Hi, I'd like you to start on a bare quadcopter frame for crop spraying, built around a 22 litre tank. Spraying contractors fit their own rotor motors, propellers, tank and battery. We supply the rest wired up: pumps for 10 litres a minute in total, flight control, satellite position and terrain following. They carry it in a pickup, so no single piece may be larger than 600 x 1,000 x 500 mm. They also hit posts, so a broken arm must be changed in the field within 10 minutes, without opening the electronics.

What it has to take: the motors clamp on 40 mm round tube ends. Each gives up to 270 N, acting 30 mm in from the end, and draws 32 A in hover. Propellers are 865 mm, and I want 250 mm between their discs. The full tank weighs 24 kg and hangs from its shoulders. Its neck is 250 mm wide and 165 long, narrowing to 148 over the front 75 mm. Battery packs are 51.8 V and 9.6 kg, 254 to 263 mm wide, 120 deep and 205 high, with 20 mm corners. Both go in from above without tools. Take-off mass is 52 kg. Leave at least 70 mm under the frame for stubble. The frame itself should stay below 9 kg. It gets hosed down after work, so the electronics need IP67.

We plan 1,000 a year, and I'd like to build one for about 1,200 euros, electronics included. We're a light metal and plastics shop. We neither stock nor cut carbon fibre, and assembly is two people at a bench with hand tools.

**Design reasoning**

I start with the loads. Hover takes 52 × 9.81 / 4 = 128 N per rotor, so 270 N at full thrust sizes the arms. Standing, each foot carries about 128 N as well. The full tank puts 235 N on the frame and the battery 94 N. Hover current is 4 × 32 A for the rotors plus 2 × 1.2 A for the pumps, 130 A.

**The tank takes the middle**

The tank empties in flight, so it belongs near the centre of lift. I put its middle 31 mm ahead of that centre and the battery behind it. Emptying it then shifts the pitching moment by 235 N × 0.031 m = 7 N·m. With the two swapped, the tank would sit about 136 mm off and the shift would be 32 N·m.

This rules out a central hub where four arms meet. The body goes ahead of the tank instead, and the rear arms run past the tank's sides into it, 34 degrees off the tail. The front arms leave at 56 degrees off the nose. The closest pair of motors, the front one, stands 1,146 mm apart, which leaves 281 mm between the discs.

Folding arms would keep their wires connected, but a broken one would then mean work on the wiring. So all four arms plug in. A bought blind-mate connector at each root joins power and signals as the arm goes home.

The body is two 3 mm plates, 48 mm apart, with the 40 mm arms between them. A single moulded tub would still need the same metal seats for the arms. The plates are routed flat, and moulded PA6-GF30 walls close the sides.

**Holding the arms**

A rear arm rests in a clamped ring beside the tank and in a root block inside the body, 130 mm apart between middles. Full thrust acts 715 mm outside the ring: 270 × 715 / 130 = 1,485 N at the block and 1,755 N at the ring. The half ring and a side beam are one piece of 6061, sawn from an extrusion. It ties the two plates together almost up to the root block, with seven M4 screws into each plate.

A front arm has no tank to pass, so one slit socket, 72 mm long, holds it with four M4 screws. The bulkhead outside it only seals; its bore is 40.4 mm against 40.1 in the socket, so the two need not line up exactly. Socket and root block are each drilled so that one part serves both sides.

Every tube has a turned aluminium sleeve bonded into its root against crushing. A notch in the sleeve meets a pin, so the arm goes in only upright. A lock screw through the deck keeps it in if the clamp works loose.

The tube material is the hard choice. Aluminium, 40 x 2, is easy to saw, but 2.97 m of it weighs 0.78 kg more than carbon-epoxy, and the 9 kg limit has no room for that. Phenolic laminate is cheap and lighter still, but too weak for anything but the skids, as the check shows. So I take carbon-epoxy for tubes and plates. They are bought in cut and drilled, which works against the cost aim. Bare carbon corrodes wet aluminium, so they have a skin of glass cloth on every face, and epoxy seals their cut edges and holes.

**Tank, battery and legs**

The tank's neck drops between two moulded guides with small rollers, 253 mm apart, while its shoulders rest on the deck. The guides end 1.2 mm below the deck's surface, and the six screws beside them are countersunk. Longer guides and button heads would stand about 2 mm above it and need relief in the shoulders, but contractors bring their own tanks. A partition of 3 mm 5052 sheet, bent to a U, closes the bay and carries the battery basket on two angles. The basket is welded from laser-cut 5052. All screws in its walls are sunk, so the pack slides freely. A spring latch with a ramp catches the pack as it drops in.

The rear legs hang on the basket, which saves a second frame but sends the ground load through the partition. Two rear feet push up with 255 N, 311 mm behind its mounting: 79 N·m. Shared by two pairs of dowels 36 mm apart, that is about 1,100 N each. So I use 8 mm hollow dowels round M5 screws and don't rely on friction alone.

The front legs screw through the bottom plate into the front sockets. All four legs are ribbed channels, moulded in PA6-GF30. They need four cavities, since each differs in hand or shape, and at 1,000 frames a year that still suits a moulded part. Rubber feet wrap the ends of two flat skids.

**Water and current**

Power distribution and flight control share one bay. Sealant runs along its seams, O-rings close the arm roots, and a foam gasket seals the central cover. A membrane vent lets it breathe. A moulded ASA canopy slides on from the front over the satellite receiver, the vent and part of the front clamps.

The battery plug faces aft beside the tank and is rated for 200 A, 450 A for 10 s. A climb draws 250 A, so its length must be limited or the plug enlarged. Its two 25 mm² leads run in a channel of the left side beam and through a slit rubber seal to a distribution board between the arm roots. The flight controller plugs into that board. Radar and two bought pumps, 5 litres a minute each, hang under the belly.

**Building and servicing it**

Sockets, blocks, brackets, nose wall and bay wall go onto the bottom plate one at a time, each screwed from below before the next. The side walls are then screwed on from the side. Front legs, pumps, board and controller follow, then the top plate. Partition, basket and rear legs come next, then skids, arms, cover and canopy. Apart from the welding and a small press for pins and clinch nuts, hand tools and a soldering iron are enough.

For a rear arm, two clamp screws are slackened and the lock screw comes up. For a front arm, the canopy comes off first with its four screws, then a rubber plug gives access to the four clamp screws. Its lock screw comes up as well.

**Check against the brief**

- Full thrust, 270 N: to be tested. The worst section is in the rear tube, 166 mm outside the ring, where a 12 mm hole below faces a 4 mm hole above: 270 N × 549 mm over about 1,530 mm³ is 97 MPa, and up to four times that, 390 MPa, at the holes' edges. Phenolic laminate bears roughly 100, and at a modulus near 7 GPa the tube alone would bend about 110 mm. Carbon-epoxy with most of its fibres lengthwise bears roughly 500 MPa and, at 70 GPa, bends about 11 mm. I estimate local peaks up to 200 MPa in the plates, where carbon cloth in epoxy bears roughly 400. Tubes and plates have to prove themselves at 270 N per arm and under a full tank before the first flight.
- Full tank: the neck's fit is met, 253 x 172 mm between rollers and screw heads for a neck of 250 x 165, and 154 mm at the front for its 148. Strength of the deck is to be tested; I expect little margin, so its bending under the shoulders has to be worked out first. Guides and screws leave the deck flat under the shoulders. Shoulders wider than 350 mm would still meet the clamp rings, which rise 6 mm above the deck; that has to be checked on the contractors' tanks.
- Battery: to be tested, both the fit of the widest pack after welding and coating and the hold in hard landings. The basket is 264 mm wide inside, which leaves a 263 mm pack only 1 mm, with 125 mm of depth beside the angles and 207 mm under the latch. If tolerances use up that 1 mm, the whole basket must be made wider.
- Propeller gap of 250 mm: met, 281 mm.
- Largest piece, 600 x 1,000 x 500 mm: met. Without arms the body is 502 mm wide, about 875 long and 438 high; a rear arm is 885 mm long.
- Ground clearance of 70 mm: met, 84 mm under the basket.
- Mass below 9 kg: missed. The pieces, bought parts and wiring add up to roughly 9.7 kg. Carbon accounts for about 0.3 kg of that, 1.25 litres at 1.6 kg each instead of the phenolic laminate's 1.35. So at least 0.7 kg, plus what the front sockets' new walls weigh, must come out of the canopy, the side beams, the front sockets and the basket's floor and front; how much each can spare has to be worked out.
- Standing at 52 kg and hard landings: to be tested. The rear legs' screws in the thin basket wall are the place to watch; the pull on them in a hard landing is still to be calculated.
- Spray flow of 10 litres a minute: not shown. The pumps' rating gives 2 × 5 = 10, with nothing to spare; the pressure loss in hoses and nozzles has to be worked out, then the flow tested.
- IP67: missed at the motor plugs, otherwise to be tested. I trust the foam gasket and the snap-in rubber plugs least; their squeeze must be calculated for 1 m of water. Hosing needs a jet test as well, which IP67 doesn't include. The motor plugs in the wet tube ends have no IP rating and must give way to a sealed type.
- Arm change in 10 minutes: to be timed. The front arms are the slow ones. Doing it without opening the electronics is missed there, since the rubber plug over the clamp screws opens the sealed bay. Each front socket must be walled off from the electronics, so that neither the plug nor the empty arm hole lets water in to them; the room for that wall has to be worked out.
- Cost of 1,200 euros: not costed; the bought parts need quotes before release. The sawn extrusions and the blocks shared between left and right serve it; four leg moulds work against it, and so does the bought-in carbon.

Three changes aren't in the model below yet, and all hold up its release: the walled-off front sockets, the sealed motor plugs and the lower weight. The weight needn't delay a first sample for the bench.

design.py (build123d, millimetres) builds the pieces and their assembly, and ends with product, the parts list, where each made piece names the folder of its shop programs. Its other words: bodies: what moves as one, the first standing still; joins: how the copies of a body hold; joints: a tree, each at 0 in the pose drawn; after: joints that move first; stops: copies that meet at the end of a range; springs: their two ends; order: each copy with the way it comes from, and how far; show: about six seconds of the product at work; comes_out: pulls right out; carries: the load of its use; yearly: how many are made in a year; spec: the ratings, loads, sizes and flows of such a product; drives: what moves each axis; tools: tool points with their payload; harnesses: wires and cables with their ends, holds and runs, cut to length. Part 1 of 3:

FILE: design.py
"""Airframe of a 22 litre crop-spraying quadcopter with four plug-in arms. The nose points to -y, +x is its left."""
import functools
import math

from build123d import *


SIDES = (1, -1)
HANDS = list(zip((1, 2), SIDES, ("left", "right")))
DRAFT = 0.6
SLOPE = math.tan(math.radians(DRAFT))
CLEAR = {3: 3.4, 4: 4.5, 5: 5.3}  # ISO 273 clearance holes
SINK = {3: 6.8, 4: 9}  # ISO 10642 countersinks
CLINCH_HOLE = 5.4  # M4 self-clinching nut
INSERT_D, INSERT_L = 4, 5  # M3 heat-set insert

# Body: two plates with the arm axes midway between them
ARM_Z, GAP, PLATE_T = 285, 48, 3
FLOOR_Z, CEILING_Z = ARM_Z - GAP / 2, ARM_Z + GAP / 2
BELLY_Z, DECK_Z = FLOOR_Z - PLATE_T, CEILING_Z + PLATE_T
WALL_T, SIDE_X, PAD_X, CHEEK_X = 3, 149, 158, 139
BAY_EDGE = [(77.1, -98, 18), (131.7, -17, 0)]
SIDE_EDGE = [(SIDE_X, -241.5), (PAD_X, -250), (PAD_X, -266)]
NOSE_EDGE = [(125, -309, 0), (119, -378, 40), (112, -412, 10), (76, -424, 10), (57, -446, 10)]
TONGUE_Y = 30
TOP_FLANK = [(169, TONGUE_Y, 3), (167, -90, 20), (SIDE_X, -136, 10)]
BOTTOM_FLANK = [(169, TONGUE_Y, 3), (171, -22, 10), (150, -60, 12), (160, -110, 12), (SIDE_X, -136, 10)]
NOSE_NOTCH = [(20, -448, 0), (14, -440, 3)]
NOSE_WALL = [(126.2, -309.2, 0), *NOSE_EDGE[1:-1], (63, -439, 10)]
BOSS_D = 9
NOSE_BOSSES = [(120, -320), (114.4, -372), (95, -412.3), (45, -434)]
BAY_BOSSES = [(24, -103), (56, -103)]
SLOT = (36, 14)
PUMP_SLOT_AT, SPARE_SLOT_AT = (118, -197), (92, -337)
SIDE_WALL_REAR, SIDE_SCREW_Y, SIDE_SCREW_Z, SIDE_SEAT = -105, (-113, -258), 14, (7.5, 1)
SIDE_SEAT_RUN, FLUTE_R, FLUTE_DEPTH = 10, 10, 0.8
POST, POST_Y, POST_SCREW_Z = (7, 8), (-141, -237), 19
CANOPY_POST_H, CANOPY_SCREW_Z = 74, 329
PILLAR_FLATS, PILLAR_THREAD = 8, 11
CHIN_SCREW_AT = (102, -393)

# Arms; in an arm's own frame x runs out along the tube
ARM_D, ARM_WALL, ARM_SWEEP = 40, 2, 34  # the tube comes centreless-ground to h9
BORE, LEAD_IN = 40.1, 0.5
SEAL_BORE = 40.4  # the bulkhead only seals, so that its bore may lie 0.2 off the socket's
FRONT_MOUTH, RING_AT = (142, -286), (193, 6)
FRONT_ROOT, FRONT_TIP, REAR_ROOT, REAR_TIP = -92, 550, -140, 745
FRONT_ARM_HOLES, REAR_ARM_HOLES, ARM_HOLE_D = (45, 470), (166, 665), 12
FRONT_TOP_HOLE = 425
HOSE_SLOT, HOSE_SLOT_X = (34, 20), -58
SLEEVE_D, SLEEVE_BORE, SLEEVE_COLLAR, SLEEVE_COLLAR_D = 35.8, 33, 22, 39.95
FRONT_SLEEVE_L, REAR_SLEEVE_L = 90, 150
ARM_PLUG = [(15, 0), (15, 6), (16.35, 7), (16.35, 23), (15.5, 26)]
PLUG_GROOVE_D, PLUG_GROOVE_AT = 29.8, 19  # for an O-ring 29 x 2, which seals the sleeve outboard of its cross holes
ARM_SOCKET = [(13, -14), (13, -2), (17, -2), (17, -0.5), (11.8, -0.5), (11.8, 10.5), (10.3, 12)]  # from the sleeve's end face
CONTACT_D, CONTACT_Y, CONTACT_X, CONTACT_DEPTH = 6, 5.5, 8, 13  # power contacts beside the axis, signal pins and coax under and over it
FLANGE, FLANGE_T, FLANGE_SCREW, GRUB_AT, GRUB_TOP, GRUB_L = 43, 3, 17, 11, 19.5, 5
MOTOR_PLUG, MOTOR_PLUG_SUNK, BUNG_T, BUNG_SQUEEZE = (29, 14, 36), 20, 6, 0.25
LOCK_AT = 10  # the lock screw's tip stands 3 deep in a hole of the sleeve's collar
PIN_D, PIN_L, NOTCH = 4, 8, (4.2, 5)
PIN_SEAT, PIN_HOLE = NOTCH[1] - PIN_D / 2, PIN_D - 0.03
GROOVE_D, GROOVE_W, GROOVE_X = 43.2, 2.8, -5  # for an O-ring 40 x 2
BULKHEAD = [(0, -28), (0, 23.3), (-8.6, 36), (-14, 36), (-14, -28)]
BULKHEAD_SCREWS = [(-8, -22.5), (-8, 22.5)]
BLOCK_THREAD, SMALL_THREAD, PINCH_THREAD = 8.5, 7, 10
SOCKET_X, SOCKET_L, SOCKET_OD, SOCKET_SLIT, SOCKET_LUG = -58, 72, 46, 2, 8
SOCKET_COLUMN, SOCKET_FOOT, SOCKET_LAND = (-28, -18), (20, 31), 5
PINCH_SCREWS = [(x, 26.5) for x in (-27, -9, 9, 27)]
COLUMN_SCREWS, FOOT_SCREWS = [(x, -23) for x in (-24, 0, 24)], [(x, 26) for x in (-18, 18)]
SCREW_SLOT = (66, 11)
ROOT_FACE, ROOT_BACK, ROOT_Y = -118, -142, (-32, 34.9)
ROOT_BLOCK = [(ROOT_FACE, -22.9), (ROOT_FACE, ROOT_Y[1]), (ROOT_BACK, ROOT_Y[1]), (ROOT_BACK, ROOT_Y[0]), (-131.5, ROOT_Y[0])]
ROOT_SCREWS = [(-136, -26), (-135, 27)]
LEAD_Y, LEAD_Z, LEAD_D, SEAL, SEAL_SLIT = 28.9, 5.5, 8.4, (10, 12, 24), 1.2  # 0.5 tight on leads of 8.9
RING_W, RING_OD, RING_H, RING_SPLIT, RING_SCREW_Z, RING_LUG, CAP_LUG = 16, 50, 66, 0.5, 27.5, 16, 10
CAP_FLAT, CAP_POCKET, CAP_POCKET_DEPTH = 24, 11, 1.2
BEAM_X, BEAM_Y, BEAM_WEB = (-117.5, -40), (21, 34.5), 2.5  # the ring bracket's channel
RING_BRACKET = [(BEAM_X[0], BEAM_Y[1], 0.5), (BEAM_X[0], BEAM_Y[0], 0.5), (-RING_W / 2, BEAM_Y[0], 2),
                (-RING_W / 2, RING_SPLIT, 0.5), (RING_W / 2, RING_SPLIT, 0.5)]  # it goes on to the tongue's rear edge
TONGUE_SCREWS = [(148.5, -7), (148.5, 15), (160, 15)]  # 2.2 diameters or more from the laminate's edges
LEAD_WINDOW, LEAD_POCKET = (13, 25), 22
BATTERY_PLUG, PLUG_X, PLUG_SCREW_Z, PLUG_POLE_Z = (33, 18, 28), 161, 20.5, 7.5
CHANNEL_FLOOR = BEAM_Y[0] + BEAM_WEB
LEAD_WINDOW_Y = CHANNEL_FLOOR + LEAD_WINDOW[0] / 2
BEAM_SCREWS = [(x, 29) for x in (-55, -74, -93, -112)]

# Aerial collars
COLLAR_X, COLLAR, COLLAR_R, COLLAR_OD, COLLAR_LUG_H, COLLAR_WALL = REAR_ARM_HOLES[0], (28, 72), 8, 47, 10, 2.5
COLLAR_SCREW_Y, COLLAR_SEAT, CUP_DEPTH, CUP_FOOT = 28.5, 4, 46, (25, 28)
COLLAR_SPLIT = 0.1  # each half is this short, so that it grips the tube as the screws draw the faces together
AERIAL_L = 122
PEG_D = 4  # clocks the collar on the tube
COLLAR_HOLE_X, COLLAR_HOLE_D = 7, 2.5

# Canopy; plans are (x, y) of rear, middle, corner and tip at two heights
CANOPY_WALL = 2.5
CANOPY_SIDE = {250: [(161, -190), (151, -300), (127, -417), (50, -474)], 350: [(161, -190), (154, -300), (129, -431), (50, -490)]}
CANOPY_SPINE = {250: [(86, -190), (77, -340), (58, -475), (0, -487)], 350: [(86, -190), (77, -340), (63, -494), (0, -507)]}
ROOF_LINE = [(-180, 434), (-265, 424), (-350, 402), (-435, 373), (-520, 341)]
ROOF_R, SPINE_STEP, CANOPY_CORNER, CANOPY_EDGE = 300, 12, 16, 7
SCOOP_AT, SCOOP_LEAN = (0, -438, 303), 10
SCOOP = [(0, 88, 109, -26, 26), (50, 53, 118, -42, 54)]  # depth, x from and to, z from and to
SHELF = [(-230, 102, 3), (-285, 99, 3), (-336, 95, 3), (-380, 92, -6)]  # y, outer x, depth
HEM = [(-206, 470, 0), (-206, 323, 8), (-285, 322, 60), (-357, 308, 6), (-375, 274, 10), (-379, 240, 0)]
REAR_EDGE = [(175, -186), (119, -250, 20), (0, -254)]
CHIN_OPENING = [(140, -376), (80, -379, 15), (78, -443, 10), (55, -458, 10)]
CANOPY_SEAT_D, CANOPY_SEAT_X = 13, 159.6
LEDGE = [(106, -438.5), (CANOPY_SEAT_X, -438.5), (CANOPY_SEAT_X, -360), (107.5, -360)]
LEDGE_Z, LEDGE_RIB, LEDGE_PLAY = (1.2, 2.3), (109, 111), 0.2  # over the deck at its rear end; only the rib under it is level

# Central cover
COVER = [(67, -125, 20), (67, -375, 40), (40, -410, 24)]
COVER_SCREWS = [*[(s * 60.5, y) for y in (-140, -300) for s in SIDES], (0, -403.5)]
COVER_FLANGE, COVER_H, COVER_WALL, COVER_RIM, HATCH_RIM = 4, 12, 2.5, 16, 18
GASKET_RIM, GASKET_W, GASKET_T, GASKET_GROOVE = 12, 5, 3, 2  # closed-cell foam, squeezed by a third
RECEIVER_Y, RECEIVER_STUD = -360, 10
VENT_Y, VENT_STUD, VENT_FLATS, VENT_H = -305, 10, 16, 6  # lets the sealed bay breathe, under the canopy's roof

# Partition, tank guides and battery basket
PARTITION_Y, PARTITION_T, PARTITION_Z, CHEEK_FRONT = 80, 3, (220, 311), -12
CHEEK_SCREW_Y, CHEEK_SCREW_Z = 3, 18
GUIDE_W, GUIDE_T, GUIDE_Z, GUIDE_SEAT = 37, 8, (-46, 29), 2.5
GUIDE_RAMP, GUIDE_TIP, GUIDE_TOP = 32, 1.2, 25.8  # the top is cut off 1.2 below the deck's surface, clear of the tank's shoulders
BUSH_D, BUSH_FLANGE_D, BUSH_L = 10, 13, 3.5  # takes the bolt's force past the nylon
DOWEL_D, DOWEL_PLAY, DOWEL_L, DOWEL_SEAT = 8, 0.03, 6, 4  # the bush's end is a hollow dowel through the cheek into the ring bracket
CHEEK_THREAD = 15
ROLLER_D, ROLLER_L, ROLLER_Y, ROLLER_Z, ROLLER_LIFT, ROLLER_PIN = 9, 12, 8, (0, -37), 5, (3, 35)
ROLLER_PIN_HOLE = 2.97  # grips the plain pin
BEND_R = 4
ANGLE_T, ANGLE_Z, ANGLE_X, ANGLE_Y, ANGLE_RAMP = 7, (222, 280), 121, 109, (0.8, 12)
ANGLE_SCREW_X, ANGLE_SCREW_Z, ANGLE_BOLT_Y, ANGLE_BOLT_Z = 128, (236, 246, 256, 266), 100, (228, 240, 262, 274)
BASKET_X, BASKET_REAR, BASKET_Z, SHELL_T, BASKET_T = 135, 215, (84, 320), 3, 2
BASKET_INSIDE = BASKET_X - SHELL_T
BASKET_FLOOR_T, FLOOR_COLUMNS, FLOOR_ROWS = 3, [(7, 40), (54, 87), (101, 120)], [(92, 163), (175, 200)]
BASKET_R, BASKET_FRONT_R, BASKET_FRONT_TOP, BASKET_SEAM, BASKET_LIP = 22.5, 8, 218, 95, 88
WINDOW_ROWS, REAR_ROWS, WINDOW_R = [(99, 132), (142, 164), (174, 207)], [(94, 121), (129, 174), (184, 208)], 5
LATCH_AT, LATCH, LATCH_BASE, LATCH_ROOM, LATCH_SCREW = (120, 302), (35, 36, 23), 3, (18.6, 20.5), (11.2, 11.7)
PLUNGER_D, PLUNGER_FLANGE, PLUNGER_FLATS, PLUNGER_GUIDE, PLUNGER_STEM, PLUNGER_END = 15, (18, 2), 16, 11.6, 6, 25
LATCH_REACH, LATCH_TRAVEL, LATCH_RAMP = 12, 12.5, 40  # holds packs 254 to 263 wide
SPRING_D, SPRING_WIRE, SPRING_FREE, SPRING_L = 14, 0.8, 24, LATCH_ROOM[1] - PLUNGER_FLANGE[1]

# Legs: six edges from ankle to root; first rim, three outer corners, second rim, and the ribs' tips
FRONT_LEG = [[(219, -353, 20), (149, -403, 173), (86, -314, 260)],
             [(245, -353, 20), (191, -403, 173), (124, -312, 260)],
             [(249, -345, 20), (208, -381, 166), (151, -267, 260)],
             [(248, -331, 20), (207, -364, 148), (150, -250, 260)],
             [(238, -331, 20), (190, -364, 148), (106, -250, 260)],
             [(221, -337, 20), (168, -382, 160), (105, -282, 260)]]
REAR_LEG = [[(219, 336, 20), (191, 369, 72), (106, 222, 314)],
            [(245, 336, 20), (227, 369, 72), (138, 222, 314)],
            [(249, 326, 20), (234, 351, 72), (143, 202, 314)],
            [(248, 308, 20), (231, 331, 68), (158, 200, 236), (141, 180, 314)],
            [(237, 308, 20), (219, 331, 68), (BASKET_X, 200, 222), (BASKET_X, 180, 314)],
            [(222, 316, 20), (205, 349, 70), (BASKET_X, 250, 222), (BASKET_X, 216, 314)]]
FRONT_RIBS = [(48, 52), (76, 80), (104, 106), (134, 128), (173, 148), (202, 178), (226, 206), (245, 232), (256, 256)]  # heights at both flanks
REAR_RIBS = [(45, 47), (72, 68), (112, 98), (152, 130), (192, 162), (232, 196), (272, 232)]
LEG_WALL, LEG_RIB, LEG_DRAFT, KNEE, LEG_PAD, LEG_FLANGE_T = 3, 2.2, 1.5, 12, 3.6, 5
LEG_RIDGE = 112  # the rear flank's rim meets the flange here; the flange's draft falls both ways from it
LEG_FLANGE = [(93, -311, 0), (69, -270, 8), (102, -233, 8), (LEG_RIDGE, -231, 0), (131, -234, 8), (146, -255, 0), (144, -270, 0), (120, -308, 0)]
LEG_CORING = [(95.5, -311), (72.5, -270, 5), (103.5, -235.5), (129, -236.5), (148, -260), (149.5, -269.5), (123.5, -312.5)]
LEG_CORING_DEPTH = 2
REAR_LEG_TOP, LEG_HEAD_T = 313, 15
LEG_HEAD = [(139, 253, 5), (204, 233, 5), (206, 280, 5), (196, 301, 5), (139, 301, 5)]
LEG_BOLTS, LEG_BOSS_D, INSERT_DEPTH = [(156, 262), (146, 294), (166, 294), (185, 294), (185, 272), (185, 251)], 12, 11
SKID_X, SKID_W, SKID_T, SKID_Z = 233, 32, 2, 11
FOOT, FOOT_Y, FOOT_BOLT, FOOT_BOLT_PITCH, SKID_END = (36, 54, 20), (-333, 314), 10, 11, 21
SPIGOT, LEG_INSERT = (23, 12), (5.6, 8)  # hole and length of an M4 heat-set insert with a 6.3 knurl
LIMITER_D, LIMITER_FLANGE = 7, (11, 1)

# Under the belly
PUMP_X, PUMP_Y, PUMP_Z = 85, -235, 131
PUMP_BOLTS = [(y, z) for y in (-33, 33) for z in (19, 64)]
HANGER_X, HANGER_W, HANGER_T, HANGER_BOTTOM = 53, 36, 2.5, 156
HANGER_BOLTS, HANGER_TOP_BOLTS = [(y, z) for y in (-10, 10) for z in (166, 208)], [(x, y) for x in (-20, 20) for y in (-10, 10)]
PUMP_PLATE_T = 2
PUMP_LEAD = (16, 18.5, 86)  # leaves the side of the motor's cap toward the grommet
RADAR, RADAR_Y, RADAR_SCREW, PANEL_HOLE = (120, 58, 34), -186, (42, 22), 12.2
RADAR_LEAD_Y = -204
TANK_SOCKET_Y, NUT_D, NUT_H, NUT_FLUTES = -120, 46, 10, 36

# Distribution board and flight controller
BOARD = [(46, -132, 3), (46, -205, 3), (38, -213, 3), (38, -376, 3)]
BOARD_T, STANDOFF_H = 2, 8
BOARD_Z = FLOOR_Z + STANDOFF_H
BOARD_SCREWS = [(s * x, y) for x, y in ((40, -147.5), (32, -262)) for s in SIDES]
BOARD_SOCKETS = {"tank": (-28, -138), "radar": (0, -220), "receiver": (-31, -294), "rear power": (37, -178), "rear signal": (38, -159),
                 "front power": (17, -203), "front signal": (27, -232), "pump": (37, -197)}
TERMINALS, STUD_PITCH = Location((-8, -164, BOARD_Z + BOARD_T), (0, 0, ARM_SWEEP)), 26  # the lugs leave along its x
STUD_HOLE, STUD_D, STUD_SEAT, STUD_L, LUG_T = 6.4, 12, 8, 13, 3
GUARD_X, GUARD_W, GUARD_H, GUARD_T = (-9, 20), 48, 18, 2
WIRE_HOLE, WIRE_PITCH, WIRE_ROWS = 4.4, 14, {"front power": 90 - ARM_SWEEP, "rear power": 90}
HEADER_Y, HEADER_ROOM = -318, (22, 7, 10)
VOLTS, MOTOR_AMPS, PUMP_AMPS = 51.8, 32, 1.2  # 14 cells; currents in hover with a full tank
CONTROLLER, CONTROLLER_Y, CONTROLLER_EAR = (54, 70, 22), -338, 3
SMA_X, SMA_Y, SMA_Z = 18, -296, 286
CONTROLLER_SCREWS = [(s * 32, CONTROLLER_Y + y) for y in (-28, 28) for s in SIDES]

UP, DOWN = (0, 0, 1), (0, 0, -1)
ON_BASE = (Align.CENTER, Align.CENTER, Align.MIN)
UNDER_TOP = (Align.CENTER, Align.CENTER, Align.MAX)
TURNED_OVER = Pos(0, 0, 2 * ARM_Z) * Rot(0, 180, 0)  # takes a piece of the left side to the right
BOTH = [Location(), TURNED_OVER]
FRONT_ARMS = [Location((s * FRONT_MOUTH[0], FRONT_MOUTH[1], ARM_Z), (0, 0, s * (90 - ARM_SWEEP) - 90)) for s in SIDES]
REAR_ARMS = [Location((s * RING_AT[0], RING_AT[1], ARM_Z), (0, 0, 90 - s * ARM_SWEEP)) for s in SIDES]
SOCKETS = [FRONT_ARMS[0] * Pos(SOCKET_X, 0), FRONT_ARMS[1] * Pos(SOCKET_X, 0) * Rot(0, 0, 180)]


def both_sides(half):
    """The points of the left half, then those of the right in the same sense."""
    return [*half, *[(-p[0], *p[1:]) for p in reversed(half) if p[0]]]


def outline(points, radius=0):
    """A face through corners (x, y) or (x, y, radius)."""
    turn = sum(a[0] * b[1] - a[1] * b[0] for a, b in zip(points, [*points[1:], points[0]]))
    face = Face(Wire.make_polygon([tuple(p[:2]) for p in points[::1 if turn > 0 else -1]]))
    for p in points:
        if r := p[2] if len(p) > 2 else radius:
            face = face.fillet_2d(r, [face.vertices().sort_by_distance((*p[:2], 0))[0]])
    return face


def window(x0, x1, y0, y1, radius=0):
    return outline([(x0, y0), (x1, y0), (x1, y1), (x0, y1)], radius)


def inset(face, by):
    return Face(face.outer_wire().offset_2d(-by))


def between(a, b, share):
    return tuple(u + (v - u) * share for u, v in zip(a, b))


def at(point, out=UP):
    """A place on a face, with z along the way out of it."""
    return Plane(point, z_dir=out).location


def spot(frame, x, y=0, z=0):
    return tuple((frame * Pos(x, y, z)).position)


def side_screws(k, x):
    return [at((x, SIDE_SCREW_Y[k], ARM_Z + s * SIDE_SCREW_Z), (1, 0, 0)) for s in SIDES]


def plate_faces(points, sides=SIDES):
    return [at((x, y, s * GAP / 2), (0, 0, s)) for x, y in points for s in sides]


def in_plan(frame, points):
    return both_sides([spot(frame, *p)[:2] for p in points])


BLOCK_HOLES = {"Front bulkhead": in_plan(FRONT_ARMS[0], BULKHEAD_SCREWS), "Root block": in_plan(REAR_ARMS[0], ROOT_SCREWS),
               "Ring bracket": in_plan(REAR_ARMS[0], BEAM_SCREWS)}
SOCKET_HOLES, TONGUE_HOLES = in_plan(SOCKETS[0], [COLUMN_SCREWS[0], FOOT_SCREWS[0]]), both_sides(TONGUE_SCREWS)
TOP_HOLES = sum(BLOCK_HOLES.values(), []) + in_plan(SOCKETS[0], COLUMN_SCREWS) + TONGUE_HOLES
BOTTOM_HOLES = sum(BLOCK_HOLES.values(), []) + SOCKET_HOLES + COVER_SCREWS
LOCK_HOLES = in_plan(FRONT_ARMS[0], [(FRONT_ROOT + LOCK_AT, 0)]) + in_plan(REAR_ARMS[0], [(REAR_ROOT + LOCK_AT, 0)])
STUDS = [spot(TERMINALS, 0, -s * STUD_PITCH / 2)[:2] for s in SIDES]  # plus, minus
LEG_HOLES = in_plan(SOCKETS[0], COLUMN_SCREWS[1:] + FOOT_SCREWS[1:])
WALL_HOLES = both_sides(NOSE_BOSSES) + both_sides(BAY_BOSSES)
RADAR_HOLES = both_sides([(RADAR_SCREW[0], RADAR_Y + s * RADAR_SCREW[1]) for s in SIDES])
HANGER_HOLES = [(x, PUMP_Y + y) for x, y in HANGER_TOP_BOLTS]
ANKLE_Y = (FOOT_Y[0] - FOOT_BOLT, FOOT_Y[1] + FOOT_BOLT)
ANKLE_X = [SKID_X + s * FOOT_BOLT_PITCH / 2 for s in SIDES]


# ---------------------------------------------------------------- body

def plate_outline(flank):
    rear = [BAY_EDGE[0], (*BAY_EDGE[1][:2], 0), (CHEEK_X + 0.5, -17, 2.2), (CHEEK_X + 0.5, TONGUE_Y, 2)]
    side = [(*SIDE_EDGE[0], 3), (*SIDE_EDGE[1], 1), (*SIDE_EDGE[2], 2)]
    nose = [(126.5, -311, 6), *NOSE_EDGE[1:]]
    return outline(both_sides(rear + flank + side + nose))


def make_bottom_plate():
    with BuildPart() as plate:
        with BuildSketch():
            add(plate_outline(BOTTOM_FLANK))
            add(outline(both_sides(NOSE_NOTCH)), mode=Mode.SUBTRACT)
            with Locations(*both_sides([PUMP_SLOT_AT, SPARE_SLOT_AT])):
                SlotOverall(*SLOT, rotation=90, mode=Mode.SUBTRACT)
            plain = {CLEAR[4]: LEG_HOLES + TONGUE_HOLES + HANGER_HOLES + both_sides([CHIN_SCREW_AT]), CLEAR[3]: RADAR_HOLES,
                     PANEL_HOLE: [(0, TANK_SOCKET_Y), (0, RADAR_LEAD_Y)]}
            for d, points in plain.items():
                with Locations(*points):
                    Circle(d / 2, mode=Mode.SUBTRACT)
        extrude(amount=PLATE_T)
        for m, points in ((4, BOTTOM_HOLES), (3, WALL_HOLES + BOARD_SCREWS + CONTROLLER_SCREWS)):
            with Locations(*[at(p, DOWN) for p in points]):
                CounterSinkHole(CLEAR[m] / 2, SINK[m] / 2, PLATE_T, 90)
    return plate.part


def make_top_plate():
    with BuildPart() as plate:
        with BuildSketch():
            add(plate_outline(TOP_FLANK))
            add(inset(outline(both_sides(COVER)), HATCH_RIM), mode=Mode.SUBTRACT)
            with Locations(*[Pos(0, 0, -ARM_Z) * place * Pos(0, PINCH_SCREWS[0][1]) for place in SOCKETS]):
                SlotOverall(*SCREW_SLOT, mode=Mode.SUBTRACT)
            with Locations(*COVER_SCREWS):
                Circle(CLEAR[4] / 2, mode=Mode.SUBTRACT)
        extrude(amount=PLATE_T)
        for m, points in ((4, TOP_HOLES + LOCK_HOLES + both_sides([CHIN_SCREW_AT])), (3, WALL_HOLES)):
            with Locations(*[(*p, PLATE_T) for p in points]):
                CounterSinkHole(CLEAR[m] / 2, SINK[m] / 2, PLATE_T, 90)
    return plate.part


def make_wall(edge, inward, bosses, mitre=None):
    """A wall between the plates, parted at half height, with bosses for brass inserts; mitred ends lie at that angle to x."""
    line = both_sides(edge)
    ways = [(Vector(b[:2]) - Vector(a[:2])).normalized().rotate(Axis.Z, 90 * inward) for a, b in zip(line, line[1:])]
    inner = []
    for p, m, n in zip(line, [ways[0], *ways], [*ways, ways[-1]]):
        q = Vector(p[:2]) + (m + n) * (WALL_T / (1 + m.dot(n)))
        inner.append((q.X, q.Y, p[2] and p[2] - math.copysign(WALL_T, inward * m.cross(n).Z)))
    if mitre:
        along = Vector(1, 0).rotate(Axis.Z, mitre)
        end = Vector(line[0][:2]) + along * (WALL_T / along.dot(ways[0]))
        inner[0], inner[-1] = both_sides([(end.X, end.Y, 0)])
    with BuildPart() as wall:
        extrude(outline(line + inner[::-1]), GAP / 2)
        draft(wall.faces().filter_by(Plane.XY, reverse=True), Plane.XY, DRAFT)
        with Locations(*both_sides(bosses)):
            Cone(BOSS_D / 2, BOSS_D / 2 - SLOPE * GAP / 2, GAP / 2, align=ON_BASE)
            Cone(INSERT_D / 2 - SLOPE * GAP / 2, INSERT_D / 2 + 0.02, GAP / 2, align=ON_BASE, mode=Mode.SUBTRACT)
        mirror(about=Plane.XY)
    return wall.part


def make_nose_wall():
    return make_wall(NOSE_WALL, -1, NOSE_BOSSES, -ARM_SWEEP)


def make_bay_wall():
    return make_wall(BAY_EDGE[::-1], 1, BAY_BOSSES)


SIDE_WALL_BACK = [(SIDE_X - WALL_T, SIDE_WALL_REAR), (SIDE_X - WALL_T, -242.8), (PAD_X - WALL_T, -251.3), (PAD_X - WALL_T, SIDE_EDGE[2][1])]


def make_side_wall():
    with BuildPart() as wall:
        extrude(outline([(SIDE_X, SIDE_WALL_REAR), *SIDE_EDGE, *SIDE_WALL_BACK[::-1]]), GAP / 2, both=True)
        with BuildSketch(Plane.YZ.offset(SIDE_X - WALL_T)):  # ribs
            with Locations((-187, -10), (-187, 10)):
                Rectangle(100, 1.8)
        extrude(amount=-5, taper=2)
        for x, y in zip((SIDE_X, PAD_X), SIDE_SCREW_Y):  # screw seats, open toward the tail
            with BuildSketch(Plane.YZ.offset(x)), Locations(*[(y + SIDE_SEAT_RUN / 2, s * SIDE_SCREW_Z) for s in SIDES]):
                SlotCenterToCenter(SIDE_SEAT_RUN, SIDE_SEAT[0])
            extrude(amount=-SIDE_SEAT[1], mode=Mode.SUBTRACT)
        with Locations((PAD_X + FLUTE_R - FLUTE_DEPTH, SIDE_SCREW_Y[1])):
            Cylinder(FLUTE_R, GAP, mode=Mode.SUBTRACT)
        with Locations(*[Pos(0, 0, -ARM_Z) * place for place in side_screws(0, SIDE_X) + side_screws(1, PAD_X)]):
            Hole(CLEAR[3] / 2, WALL_T)
        with Locations(*[at((SIDE_X, y, s * POST_SCREW_Z), (1, 0, 0)) for y in POST_Y for s in SIDES]):
            Hole(CLEAR[3] / 2, WALL_T)
    return wall.part


def make_side_post(height=GAP):
    with BuildPart() as post:
        Box(*POST, height, align=ON_BASE)
        with Locations(*[at((0, 0, GAP / 2 + s * POST_SCREW_Z), (1, 0, 0)) for s in SIDES]):
            Hole(3 / 2)
    return post.part


def make_canopy_post():
    with BuildPart() as post:
        add(make_side_post(CANOPY_POST_H))
        with Locations(at((0, 0, CANOPY_SCREW_Z - FLOOR_Z), (1, 0, 0))):
            Hole(4 / 2)
    return post.part


def make_pillar():
    with BuildPart() as pillar:
        with BuildSketch():
            RegularPolygon(PILLAR_FLATS / 2, 6, major_radius=False)
        extrude(amount=GAP)
        with Locations((0, 0, 0), (0, 0, GAP)):
            Hole(4 / 2, PILLAR_THREAD)
    return pillar.part


def gasket_band(play=0):
    rim = outline(both_sides(COVER))
    return Face(inset(rim, GASKET_RIM - play).outer_wire(), [inset(rim, GASKET_RIM + GASKET_W).outer_wire()])


def make_central_cover():
    rim = outline(both_sides(COVER))
    with BuildPart() as cover:
        extrude(rim, COVER_FLANGE, taper=2)
        extrude(inset(rim, COVER_RIM), COVER_H, dir=UP, taper=3)
        fillet(cover.edges().group_by(Axis.Z)[-1], 3)
        extrude(inset(rim, COVER_RIM + COVER_WALL), COVER_H - COVER_WALL, dir=UP, taper=3, mode=Mode.SUBTRACT)
        extrude(gasket_band(1.5), GASKET_GROOVE, dir=UP, mode=Mode.SUBTRACT)
        with Locations(*COVER_SCREWS):
            Hole(CLEAR[4] / 2)
        with Locations((0, RECEIVER_Y), (0, VENT_Y)):
            Hole(PANEL_HOLE / 2)
    return cover.part


def make_cover_gasket():
    with BuildPart() as gasket:
        extrude(gasket_band(), GASKET_T, dir=UP)
    return gasket.part


PLUG_LIP, PLUG_T, PLUG_SQUEEZE, PLUG_BARB, PLUG_WALL, GROMMET_HOLE = 2, 1.5, 0.25, 0.8, 1.8, 3.6


def make_slot_plug(slot=SLOT):
    """A hollow rubber plug: its lip lies on z = 0, its barb snaps behind the plate."""
    grown = lambda by: [size + 2 * by for size in slot]
    with BuildPart() as plug:
        with BuildSketch():
            SlotOverall(*grown(PLUG_LIP))
        extrude(amount=PLUG_T, taper=20)
        with BuildSketch():
            SlotOverall(*grown(PLUG_SQUEEZE))
        extrude(amount=-PLATE_T)
        with BuildSketch(Plane.XY.offset(-PLATE_T)):
            SlotOverall(*grown(PLUG_BARB))
        extrude(amount=-2, taper=30)
        with BuildSketch():
            SlotOverall(*grown(-PLUG_WALL))
        extrude(amount=-PLATE_T - 2, mode=Mode.SUBTRACT)
    return plug.part


def make_slot_grommet():
    with BuildPart() as grommet:
        add(make_slot_plug())
        Hole(GROMMET_HOLE / 2)
    return grommet.part


def make_screw_plug():
    return make_slot_plug(SCREW_SLOT)


def make_blind_seal():
    with BuildPart() as seal:
        Box(*SEAL)
        fillet(seal.edges().filter_by(Axis.X).group_by(Axis.Y)[0], 5.5)
    return seal.part


def make_lead_seal():
    """Slit, so that it goes over the finished leads; sealant fills the slits."""
    with BuildPart() as seal:
        add(make_blind_seal())
        with Locations(*[at((0, 0, s * LEAD_Z), (1, 0, 0)) for s in SIDES]):
            Hole(LEAD_D / 2)
        with Locations(*[(0, SEAL[1] / 2, s * LEAD_Z) for s in SIDES]):
            Box(SEAL[0], SEAL[1], SEAL_SLIT, mode=Mode.SUBTRACT)
    return seal.part


# ---------------------------------------------------------------- arms and their sockets

def arm_bore(x0, x1, groove=None, d=BORE):
    """The room of a tube from x0 to x1, with a lead-in at x1 and a groove for the O-ring."""
    r, steps = d / 2, []
    if groove is not None:
        a, b = groove - GROOVE_W / 2, groove + GROOVE_W / 2
        steps = [(a, r), (a, GROOVE_D / 2), (b, GROOVE_D / 2), (b, r)]
    return Solid.revolve(outline([(x0, 0), (x0, r), *steps, (x1 - LEAD_IN, r), (x1, r + LEAD_IN), (x1, 0)]), 360, Axis.X)


def make_front_bulkhead():
    with BuildPart() as bulkhead:
        extrude(outline(BULKHEAD), GAP / 2, both=True)
        add(arm_bore(BULKHEAD[-1][0], 0, GROOVE_X, SEAL_BORE), mode=Mode.SUBTRACT)
        with Locations(*plate_faces(BULKHEAD_SCREWS)):
            Hole(4 / 2, BLOCK_THREAD)
        with Locations(*[FRONT_ARMS[0].inverse() * place for place in side_screws(1, PAD_X - WALL_T)]):
            Hole(3 / 2, SMALL_THREAD)
    return bulkhead.part


def socket_section(bore):
    with BuildSketch() as section:
        Circle(SOCKET_OD / 2)
        add(window(*SOCKET_COLUMN, -GAP / 2, GAP / 2, 0.5))
        add(window(*SOCKET_FOOT, -GAP / 2, SOCKET_LUG, 0.5))
        add(window(SOCKET_COLUMN[0], SOCKET_LAND, SOCKET_LUG, GAP / 2, 0.5))
        add(window(-SOCKET_LAND, SOCKET_FOOT[1], -GAP / 2, -SOCKET_LUG, 0.5))
        fillet([v for v in section.vertices() if abs(math.hypot(v.X, v.Y) - SOCKET_OD / 2) < 0.01], 1)
        Circle(bore / 2, mode=Mode.SUBTRACT)
    return section.face()


SOCKET_THREADS = plate_faces(COLUMN_SCREWS) + plate_faces(FOOT_SCREWS, [-1])
SOCKET_PINS = plate_faces([(s * (FRONT_ROOT + PIN_SEAT - SOCKET_X), 0) for s in SIDES], [-1])
SOCKET_LOCKS = plate_faces([(s * (FRONT_ROOT + LOCK_AT - SOCKET_X), 0) for s in SIDES], [1])
ROOT_PINS, ROOT_LOCKS = plate_faces([(REAR_ROOT + PIN_SEAT, 0)]), plate_faces([(REAR_ROOT + LOCK_AT, 0)])


def flange_screws(x, out=-1):
    """Two opposite corners of an arm socket's flange."""
    return [at((x, s * FLANGE_SCREW, -s * FLANGE_SCREW), (out, 0, 0)) for s in SIDES]


def make_front_socket():
    """Alike at both ends, so that it serves left and right."""
    with BuildPart() as socket:
        extrude(Plane.YZ * socket_section(BORE), SOCKET_L / 2, both=True)
        chamfer([e for e in socket.edges().filter_by(GeomType.CIRCLE) if abs(e.radius - BORE / 2) < 0.01], LEAD_IN)
        with Locations((0, SOCKET_FOOT[0], 0)):
            Box(SOCKET_L, SOCKET_FOOT[1], SOCKET_SLIT, mode=Mode.SUBTRACT)
        with Locations(*PINCH_SCREWS):
            Cylinder(CLEAR[4] / 2, SOCKET_LUG, align=ON_BASE, mode=Mode.SUBTRACT)
            Cylinder(4 / 2, PINCH_THREAD, align=UNDER_TOP, mode=Mode.SUBTRACT)
        with Locations(*SOCKET_THREADS):
            Hole(4 / 2, PILLAR_THREAD)
        with Locations(*SOCKET_PINS):
            Hole(PIN_HOLE / 2, PIN_L)
        with Locations(*SOCKET_LOCKS):
            Hole(4 / 2, PIN_L)
        with Locations(*[place for s in SIDES for place in flange_screws(s * SOCKET_L / 2, s)]):
            Hole(3 / 2, SMALL_THREAD)
    return socket.part


def lead_notch():
    """The way of the battery leads past the arm."""
    return window(LEAD_Y - SEAL[1] / 2, LEAD_Y + 2 * SEAL[1], -SEAL[2] / 2, SEAL[2] / 2, 5.5)


def make_root_block():
    """Drilled alike above and below, so that it serves left and right."""
    with BuildPart() as block:
        extrude(outline(ROOT_BLOCK), GAP / 2, both=True)
        add(arm_bore(ROOT_BACK, ROOT_FACE, ROOT_FACE + GROOVE_X), mode=Mode.SUBTRACT)
        extrude(Plane.YZ.offset(ROOT_BACK) * lead_notch(), ROOT_FACE - ROOT_BACK, mode=Mode.SUBTRACT)
        with Locations(*plate_faces(ROOT_SCREWS)):
            Hole(4 / 2, BLOCK_THREAD)
        with Locations(*[REAR_ARMS[0].inverse() * place for place in side_screws(0, SIDE_X - WALL_T)]):
            Hole(3 / 2, SMALL_THREAD)
        with Locations(*flange_screws(ROOT_BACK)):
            Hole(3 / 2, SMALL_THREAD)
        with Locations(*ROOT_PINS):
            Hole(PIN_HOLE / 2, PIN_L)
        with Locations(*ROOT_LOCKS):
            Hole(4 / 2, PIN_L)
    return block.part


CHEEK_SCREWS = [at((CHEEK_X, CHEEK_SCREW_Y, ARM_Z + s * CHEEK_SCREW_Z), (-1, 0, 0)) for s in SIDES]
PLUG_PLACE = Location((PLUG_X, TONGUE_Y, ARM_Z), (0, 0, 90))  # the battery plug faces aft, between cheek and arm
PLUG_SEAT, DOWEL_SEATS = REAR_ARMS[0].inverse() * PLUG_PLACE, [REAR_ARMS[0].inverse() * place for place in CHEEK_SCREWS]


def on_rear_arm(x, y):
    return spot(REAR_ARMS[0].inverse(), x, y)[:2]


RING_BRACKET_THREADS = [(4, BLOCK_THREAD, [at((0, RING_SPLIT, s * RING_SCREW_Z), (0, -1, 0)) for s in SIDES]),
                        (4, BLOCK_THREAD, plate_faces([on_rear_arm(*p) for p in TONGUE_SCREWS] + BEAM_SCREWS)),
                        (5, CHEEK_THREAD, DOWEL_SEATS),
                        (3, SMALL_THREAD, [PLUG_SEAT * at((0, 0, s * PLUG_SCREW_Z), (1, 0, 0)) for s in SIDES])]


def ring_bracket_section():
    inner, outer, front = on_rear_arm(CHEEK_X, TONGUE_Y), on_rear_arm(RING_AT[0], TONGUE_Y), on_rear_arm(CHEEK_X, CHEEK_FRONT)
    corner = between(inner, outer, (RING_W / 2 - inner[0]) / (outer[0] - inner[0]))
    neck = between(inner, front, (BEAM_Y[1] - inner[1]) / (front[1] - inner[1]))
    return outline([*RING_BRACKET, (*corner, 2), (*inner, 1), (*neck, 5)])


def beam_channel():
    """The outline (x, z) of the battery leads' channel, run on past the beam's end."""
    width, height = LEAD_WINDOW
    return window(BEAM_X[0] - width, BEAM_X[1], -height / 2, height / 2, width / 2)


def make_ring_bracket():
    """Half ring and side beam in one: the beam is the shear web between the plates up to the root block, and carries the battery leads."""
    with BuildPart() as bracket:
        extrude(ring_bracket_section(), RING_H / 2, both=True)
        with BuildSketch(PLUG_SEAT * Plane.YZ.location):
            SlotOverall(*LEAD_WINDOW[::-1], rotation=90)
        extrude(amount=-LEAD_POCKET, mode=Mode.SUBTRACT)
        with BuildSketch(Plane.YZ):
            add([window(RING_LUG, 60, s * GAP / 2, s * RING_H) for s in SIDES])
            with Locations((LEAD_WINDOW_Y, 0)):
                SlotOverall(*LEAD_WINDOW[::-1], rotation=90)
        extrude(amount=-ROOT_FACE, both=True, mode=Mode.SUBTRACT)
        with BuildSketch(Plane.XZ.offset(-CHANNEL_FLOOR)):
            add(beam_channel())
        extrude(amount=-GAP, mode=Mode.SUBTRACT)
        add(arm_bore(-RING_W, RING_W / 2), mode=Mode.SUBTRACT)
        for m, depth, places in RING_BRACKET_THREADS:
            with Locations(*places):
                Hole(m / 2, depth)
        with Locations(*DOWEL_SEATS):
            add(turned([(2, -DOWEL_SEAT - 1.2), (DOWEL_D / 2, -DOWEL_SEAT), (DOWEL_D / 2, 0)]), mode=Mode.SUBTRACT)
    return bracket.part


def ring_cap_section():
    with BuildSketch() as section:
        Circle(RING_OD / 2)
        Rectangle(2 * CAP_LUG, RING_H)
        fillet([v for v in section.vertices() if abs(math.hypot(v.X, v.Y) - RING_OD / 2) < 0.01 and abs(abs(v.X) - CAP_LUG) < 0.01], 5.5)
        add(window(-CAP_FLAT, -RING_SPLIT, -RING_H, RING_H), mode=Mode.INTERSECT)
        Circle(BORE / 2, mode=Mode.SUBTRACT)
    return section.face()


def cap_pockets():
    half = CAP_POCKET / 2
    return {CAP_FLAT: [window(-half, half, -half, half, 2.2)],
            CAP_LUG: [window(-half, half, s * (RING_SCREW_Z - 4.5), s * (RING_SCREW_Z + 4.5), 2.2) for s in SIDES]}


def make_ring_cap():
    with BuildPart() as cap:
        extrude(Plane.YZ * ring_cap_section(), RING_W / 2, both=True)
        for level, faces in cap_pockets().items():
            extrude([Plane.XZ.offset(level - CAP_POCKET_DEPTH) * face for face in faces], CAP_LUG, mode=Mode.SUBTRACT)
        with Locations(*[at((0, 0, s * RING_SCREW_Z), (0, -1, 0)) for s in SIDES]):
            Hole(CLEAR[4] / 2)
    return cap.part


def make_arm(root, tip, holes, top_hole):
    with BuildPart() as arm:
        with BuildSketch(Plane.YZ.offset(root + SLEEVE_COLLAR)):
            Circle(ARM_D / 2)
            Circle(ARM_D / 2 - ARM_WALL, mode=Mode.SUBTRACT)
        extrude(amount=tip - root - SLEEVE_COLLAR)
        with Locations(*[(x, 0, -ARM_D / 2) for x in holes]):
            Hole(ARM_HOLE_D / 2, 3 * ARM_WALL)
        with Locations((top_hole, 0, ARM_D / 2)):
            Hole(PEG_D / 2, 3 * ARM_WALL)
    return arm.part


def make_front_arm():
    return make_arm(FRONT_ROOT, FRONT_TIP, FRONT_ARM_HOLES, FRONT_TOP_HOLE)


def make_rear_arm():
    with BuildPart() as arm:
        add(make_arm(REAR_ROOT, REAR_TIP, REAR_ARM_HOLES, COLLAR_X))
        with BuildSketch(), Locations((HOSE_SLOT_X, 0)):
            SlotOverall(*HOSE_SLOT)
        extrude(amount=-ARM_D, mode=Mode.SUBTRACT)
    return arm.part


SLEEVE_LOCK = at((-ARM_D / 2, 0, LOCK_AT), (-1, 0, 0))


def grub_screws(radius):
    return [at((0, s * radius, GRUB_AT), (0, s, 0)) for s in SIDES]


def make_sleeve(length):
    """Bonded into the tube's root, x downward. Its one notch meets the key pin, so the arm goes home only upright; the lock screw then finds its hole."""
    r, collar, bore = SLEEVE_D / 2, SLEEVE_COLLAR_D / 2, SLEEVE_BORE / 2
    with BuildPart() as sleeve:
        with BuildSketch(Plane.XZ):
            add(outline([(bore, LEAD_IN), (bore + LEAD_IN, 0), (collar - 1, 0), (collar, 2), (collar, SLEEVE_COLLAR), (r, SLEEVE_COLLAR),
                         (r, length - LEAD_IN), (r - LEAD_IN, length), (bore, length)]))
        revolve(axis=Axis.Z)
        with Locations((ARM_D / 2, 0)):
            Box(ARM_D / 2, *NOTCH, align=ON_BASE, mode=Mode.SUBTRACT)
        with Locations(SLEEVE_LOCK):
            Hole(CLEAR[4] / 2, PIN_L)
        with Locations(*grub_screws(ARM_D / 2)):
            Hole(4 / 2, PIN_L)
    return sleeve.part


def make_front_sleeve():
    return make_sleeve(FRONT_SLEEVE_L)


def make_rear_sleeve():
    """A window behind the tube's slot lets the spray hose in."""
    with BuildPart() as sleeve:
        add(make_sleeve(REAR_SLEEVE_L))
        with BuildSketch(Plane.YZ), Locations((0, HOSE_SLOT_X - REAR_ROOT)):
            SlotOverall(*HOSE_SLOT, rotation=90)
        extrude(amount=ARM_D, mode=Mode.SUBTRACT)
    return sleeve.part


def make_tip_bung():
    """Parks the motor plug just inside the tube's mouth, where two fingers draw it out."""
    with BuildPart() as bung:
        with BuildSketch():
            Circle(ARM_D / 2 - ARM_WALL + BUNG_SQUEEZE)
            SlotOverall(*[size - 2 * BUNG_SQUEEZE for size in MOTOR_PLUG[:2]], rotation=90, mode=Mode.SUBTRACT)
        extrude(amount=BUNG_T)
    return bung.part


def along_arm(d):
    return Solid.make_cylinder(d / 2, 200, Plane.YZ.offset(-100))


def make_collar_top():
    with BuildPart() as pockets:
        with BuildSketch(Plane.XY.offset(COLLAR_SEAT)):
            RectangleRounded(*[size - 2 * COLLAR_WALL - 0.6 for size in COLLAR], COLLAR_R - COLLAR_WALL)
        extrude(amount=COLLAR_LUG_H, taper=-1)
        with Locations((0, 0, COLLAR_LUG_H)):
            Box(2 * COLLAR[0], 2 * COLLAR[1], COLLAR_OD, align=ON_BASE)
        add(along_arm(COLLAR_OD), mode=Mode.SUBTRACT)
    with BuildPart() as top:
        with BuildSketch(Plane.XY.offset(COLLAR_SPLIT)):
            RectangleRounded(*COLLAR, COLLAR_R)
        extrude(amount=COLLAR_OD / 2 + 1, taper=1)
        add([pockets.part, along_arm(ARM_D)], mode=Mode.SUBTRACT)
        with Locations((0, 0, ARM_D / 2 + 0.5)):
            Cone(PEG_D / 2 - 0.2, PEG_D / 2, ARM_WALL + 0.5, align=UNDER_TOP)
        with Locations(*[(0, s * COLLAR_SCREW_Y) for s in SIDES]):
            Hole(CLEAR[3] / 2)
        with Locations(*both_sides([(COLLAR_HOLE_X, 0)])):
            Hole(COLLAR_HOLE_D / 2)
    return top.part


def cup_body(wall):
    rows = [(-COLLAR_SPLIT, COLLAR, wall), (-COLLAR_LUG_H, COLLAR, 1.1 * wall + 0.2), (wall - CUP_DEPTH, CUP_FOOT, wall)]
    return Solid.make_loft([Pos(0, 0, z) * window(t - x / 2, x / 2 - t, t - y / 2, y / 2 - t, COLLAR_R - t).outer_wire() for z, (x, y), t in rows], True)


def make_collar_cup():
    screws = [(0, s * COLLAR_SCREW_Y, -COLLAR_SPLIT) for s in SIDES]
    with BuildPart() as room:
        add(cup_body(COLLAR_WALL))
        with BuildSketch(Plane.XY.offset(-COLLAR_SPLIT)), Locations(*[(0, s * (COLLAR_SCREW_Y + 6)) for s in SIDES]):
            SlotOverall(20, 8, rotation=90)
        extrude(amount=-30, taper=-1, mode=Mode.SUBTRACT)
        with Locations(*screws):
            Cone(INSERT_D / 2 - 30 * SLOPE, INSERT_D / 2, 30, align=UNDER_TOP)
        add(cup_body(COLLAR_WALL), mode=Mode.INTERSECT)
    with BuildPart() as cup:
        add(cup_body(0))
        add([room.part, along_arm(ARM_D)], mode=Mode.SUBTRACT)
        Hole(8.2 / 2, CUP_DEPTH)
    return cup.part


# ---------------------------------------------------------------- canopy

def roof_z(x, y):
    line = Edge.make_spline(ROOF_LINE)
    crown = min((line @ (k / 400) for k in range(401)), key=lambda p: abs(p.X - y)).Y
    return crown - ROOF_R + math.sqrt(ROOF_R**2 - x**2)


def under_roof(lift, half=180):
    drop, wires = ROOF_R - math.sqrt(ROOF_R**2 - half**2), []
    for y, z in ROOF_LINE:
        a, b = (-half, y, z + lift - drop), (half, y, z + lift - drop)
        box = Wire.make_polygon([b, (half, y, 200), (-half, y, 200), a], close=False)
        wires.append(Wire([Edge.make_three_point_arc(a, (0, y, z + lift), b), *box.edges()]))
    return Solid.make_loft(wires)


def canopy_plan(plans, z, wall):
    (z0, low), (z1, high) = plans.items()
    rear, middle, corner, tip = (Vector(between(a, b, (z - z0) / (z1 - z0))) for a, b in zip(low, high))
    right = lambda p: Vector(-p.X, p.Y)
    if tip.X:
        front = Wire.make_polygon([corner, tip, right(tip), right(corner)], close=False).edges()
    else:
        front = [Edge.make_three_point_arc(corner, tip, right(corner))]
    wire = Wire([Edge.make_three_point_arc(rear, middle, corner), *front,
                 Edge.make_three_point_arc(right(corner), right(middle), right(rear)), Edge.make_line(right(rear), rear)])
    face = Face(wire.offset_2d(-wall, Kind.INTERSECTION) if wall else wire)
    return Pos(0, 0, z) * face.fillet_2d(CANOPY_CORNER - wall, [v for v in face.vertices() if v.Y < middle.Y])


def canopy_block(plans, lift, wall):
    with BuildPart() as block:
        loft([canopy_plan(plans, z, wall) for z in (240, 460)], ruled=True)
        add(under_roof(lift - 1.06 * wall), mode=Mode.INTERSECT)
        roof = max((f for f in block.faces() if f.normal_at().Z > 0.7), key=lambda f: f.area)
        fillet([e for e in roof.edges() if e.center().Y < HEM[0][0]], CANOPY_EDGE - wall)
    return block.part

def scoop(wall):
    plane, side = Plane(SCOOP_AT, (1, 0, 0), Vector(0, -1, 0).rotate(Axis.X, SCOOP_LEAN)), 0.8 * wall
    solid = Solid.make_loft([plane.offset(d - wall) * window(x0 - side, x1 + wall, z0 - side, z1 + side, 8 + side).outer_wire() for d, x0, x1, z0, z1 in SCOOP], True)
    return solid.fillet(4 + wall, solid.faces().sort_by(Axis.Y)[-1].edges())


def shelf(wall):
    """The level channel beside the spine."""
    wires = []
    for y, x, depth in SHELF:
        z = roof_z(x, y) - depth - 1.04 * wall
        wires.append(Wire.make_polygon([(60, y, z), (x + wall / 2, y, z), (x + wall / 2 + 16, y, z + 22), (60, y, z + 22)]))
    return Solid.make_loft(wires, True)


def chin_z(y):
    return BELLY_Z - 0.1 - CANOPY_WALL - SLOPE * (y - NOSE_EDGE[-1][1])


@functools.cache
def canopy_hull(wall=0):
    """The canopy as a closed body, or the room inside it."""
    with BuildPart() as hull:
        add(canopy_block(CANOPY_SIDE, 0, wall))
        for recess in (scoop(wall), shelf(wall)):
            add([recess, recess.mirror(Plane.YZ)], mode=Mode.SUBTRACT)
        add(canopy_block(CANOPY_SPINE, SPINE_STEP, wall))
        split(bisect_by=Plane((0, 0, chin_z(0) + wall), z_dir=(0, SLOPE, 1)))
        if not wall:
            fillet([e for e in hull.faces().sort_by(Axis.Z)[0].edges() if e.center().Y < HEM[0][0]], 3)
    return hull.part


@functools.cache
def canopy_openings():
    with BuildPart() as openings:
        extrude(Plane.YZ * outline([*HEM, (HEM[-1][0], 200), (-150, 200), (-150, HEM[0][1])]), 220, both=True)
        extrude(Pos(0, 0, 370) * outline(both_sides([(220, -150), (220, REAR_EDGE[0][1]), *REAR_EDGE])), 100)
        extrude(Pos(0, 0, BELLY_Z + 0.8) * outline(both_sides([(CHIN_OPENING[0][0], -360), *CHIN_OPENING])), -58)
    return openings.part


def canopy_ledge():
    """Catches on the deck while the chin hooks under the belly, so that the canopy stays in line without its screws."""
    plan = (canopy_plan(CANOPY_SIDE, DECK_Z, CANOPY_WALL / 2) & Pos(0, 0, DECK_Z) * outline(LEDGE)).face()
    front, rear = LEDGE[0][1], LEDGE[-1][1]
    with BuildPart() as ledge:
        extrude(plan, 2 * CANOPY_WALL, dir=UP)
        for s, z in zip(SIDES, LEDGE_Z):
            split(bisect_by=Plane((0, rear, DECK_Z + z), z_dir=(0, -SLOPE, s)))
        with BuildSketch(Plane.YZ.offset(LEDGE_RIB[0])):
            add(outline([(front, DECK_Z + LEDGE_PLAY), (rear - 4, DECK_Z + LEDGE_PLAY), (rear, DECK_Z + LEDGE_Z[0]), (front, DECK_Z + LEDGE_Z[1])]))
        extrude(amount=LEDGE_RIB[1] - LEDGE_RIB[0])
    return ledge.part


def canopy_seats():
    """Flat seats for the four screws, and the two ledges."""
    x, y = CHIN_SCREW_AT
    inside = SIDE_X + POST[0] + 0.1
    with BuildPart() as seats:
        with BuildSketch(Plane.YZ.offset(inside)), Locations((POST_Y[1], CANOPY_SCREW_Z + 0.5)):
            Circle(CANOPY_SEAT_D / 2)
        extrude(amount=CANOPY_SEAT_X - inside)
        with BuildSketch(Plane.YZ.offset(inside)), Locations((POST_Y[1] - 5.5, CANOPY_SCREW_Z + 0.5)):
            SlotCenterToCenter(11, CANOPY_SEAT_D)
        extrude(amount=1.2)
        extrude(Pos(0, 0, BELLY_Z) * outline([(x - 6, y + 7, 3), (x + 6, y + 7, 3), (x + 6, -430.2), (x - 6, -439)]), -1.2)
        add(canopy_ledge())
        mirror(about=Plane.YZ)
    return seats.solids()


CANOPY_SCREWS = [*[at((s * CANOPY_SEAT_X, POST_Y[1], CANOPY_SCREW_Z), (s, 0, 0)) for s in SIDES],
                 *[at((x, y, chin_z(y + 3.5)), DOWN) for x, y in both_sides([CHIN_SCREW_AT])]]


def make_canopy():
    with BuildPart() as canopy:
        add(canopy_hull())
        add(canopy_hull(CANOPY_WALL), mode=Mode.SUBTRACT)
        add(canopy_openings(), mode=Mode.SUBTRACT)
        add(canopy_seats())
        with Locations(*CANOPY_SCREWS):
            Hole(CLEAR[4] / 2, 5)
    return canopy.part


# ---------------------------------------------------------------- landing gear

def on_edge(edge, z):
    """Where an edge of a leg passes the height z; its knees are rounded."""
    def straight(h):
        a, b = next(((a, b) for a, b in zip(edge, edge[1:]) if h <= b[2]), edge[-2:])
        return Vector(between(a, b, (h - a[2]) / (b[2] - a[2]))[:2])
    return sum((straight(z + KNEE * k / 10) for k in range(-10, 11)), Vector()) / 21


def leg_corners(edges, z):
    """The section's corners; both flanks open toward the rims."""
    a, b, c, d, e, tips = (on_edge(edge, z) for edge in edges)
    flare = math.copysign(math.tan(math.radians(LEG_DRAFT)), b.Y - d.Y)
    return Vector(a.X, b.Y + flare * (b.X - a.X)), b, c, d, Vector(e.X, d.Y - flare * (d.X - e.X)), tips


def leg_section(edges, z, wall):
    """The outside, or the room within the wall, run on past the rims."""
    here, below, above = (leg_corners(edges, h)[:5] for h in (z, z - 1, z + 1))
    sense, lines = math.copysign(90, here[3].Y - here[1].Y), []
    for k in range(4):
        inward = (here[k + 1] - here[k]).normalized().rotate(Axis.Z, sense)
        lean = (above[k] + above[k + 1] - below[k] - below[k + 1]).dot(inward) / 4
        lines.append((inward, here[k].dot(inward) + wall * math.hypot(1, lean)))
    back = (Vector(1, 0), min(here[0].X, here[4].X) - 20 - wall)
    corners = []
    for (m, p), (n, q), radius in zip([back, *lines], [*lines, back], (0, 1.5, 3, 1, 0) if wall else (0, 4, 6, 3, 0)):
        cross = m.cross(n).Z
        corners.append(((p * n.Y - q * m.Y) / cross, (q * m.X - p * n.X) / cross, radius))
    return Pos(0, 0, z) * outline(corners).outer_wire()


def leg_heights(edges, past):
    low, high = edges[0][0][2] - past, edges[0][-1][2] + past
    return [low + (high - low) * k / 30 for k in range(31)]


def leg_parting(edges):
    """All that lies inboard of the rims."""
    wires = []
    for z in leg_heights(edges, 8):
        a, *_, e, tips = leg_corners(edges, z)
        far = math.copysign(1, a.Y - e.Y)
        points = [(a.X, 460 * far), (a.X, a.Y - far * LEG_WALL / 2), (tips.X, tips.Y), (e.X, e.Y - far), (e.X, 90 * far), (20, 90 * far), (20, 460 * far)]
        wires.append(Wire.make_polygon([(*p, z) for p in points]))
    return Solid.make_loft(wires)


def leg_rib(p, q, past):
    """A tapered rib under the line from p to q on the leg's back."""
    way = Vector(0, q.Y - p.Y, q.Z - p.Z).normalized()
    across, deep = way.cross(Vector(1, 0, 0)), [(-75, -1), (15, -1), (15, 1), (-75, 1)]
    return Solid.make_loft([Wire.make_polygon([end + Vector(x, 0, 0) + across * s * (LEG_RIB / 2 + SLOPE * x) for x, s in deep])
                            for end in (Vector(max(p.X, q.X), p.Y, p.Z) - way * past if past else p, Vector(max(p.X, q.X), q.Y, q.Z) + way * past if past else q)], True)


def belly_plane(down, sense=1):
    return Plane((LEG_RIDGE, 0, BELLY_Z - down), z_dir=(sense * SLOPE, 0, 1))


def limiter_seats():
    """Level lands under the drafted flange; they run out the way that the mould opens."""
    with BuildPart() as seats:
        with BuildSketch(Plane.XY.offset(BELLY_Z - LEG_FLANGE_T)), Locations(*[(x + math.copysign(20, x - LEG_RIDGE), y) for x, y in LEG_HOLES if x > 0]):
            SlotCenterToCenter(40, LIMITER_FLANGE[0] + 0.6)
        extrude(amount=-2)
    return seats.solids()


def leg_flange():
    with BuildPart() as flange:
        extrude(Pos(0, 0, BELLY_Z) * outline(LEG_FLANGE), -2 * LEG_FLANGE_T)
        for s in SIDES:
            split(bisect_by=belly_plane(LEG_FLANGE_T + 0.6, s))
        add(limiter_seats(), mode=Mode.SUBTRACT)
    return flange.part


def flange_pockets():
    """Core the flange from the side of the plate; ribs cross at each screw's boss."""
    with BuildSketch(Plane.XY.offset(BELLY_Z)) as pockets:
        add(outline(LEG_CORING))
        with Locations(*[p for p in LEG_HOLES if p[0] > 0]):
            Circle(LEG_BOSS_D / 2, mode=Mode.SUBTRACT)
            Rectangle(200, LEG_RIB, mode=Mode.SUBTRACT)
            Rectangle(LEG_RIB, 200, mode=Mode.SUBTRACT)
    return [extrude(face, -LEG_CORING_DEPTH, taper=DRAFT).solid() for face in pockets.sketch.faces() if face.area > 2 * face.outer_wire().length]
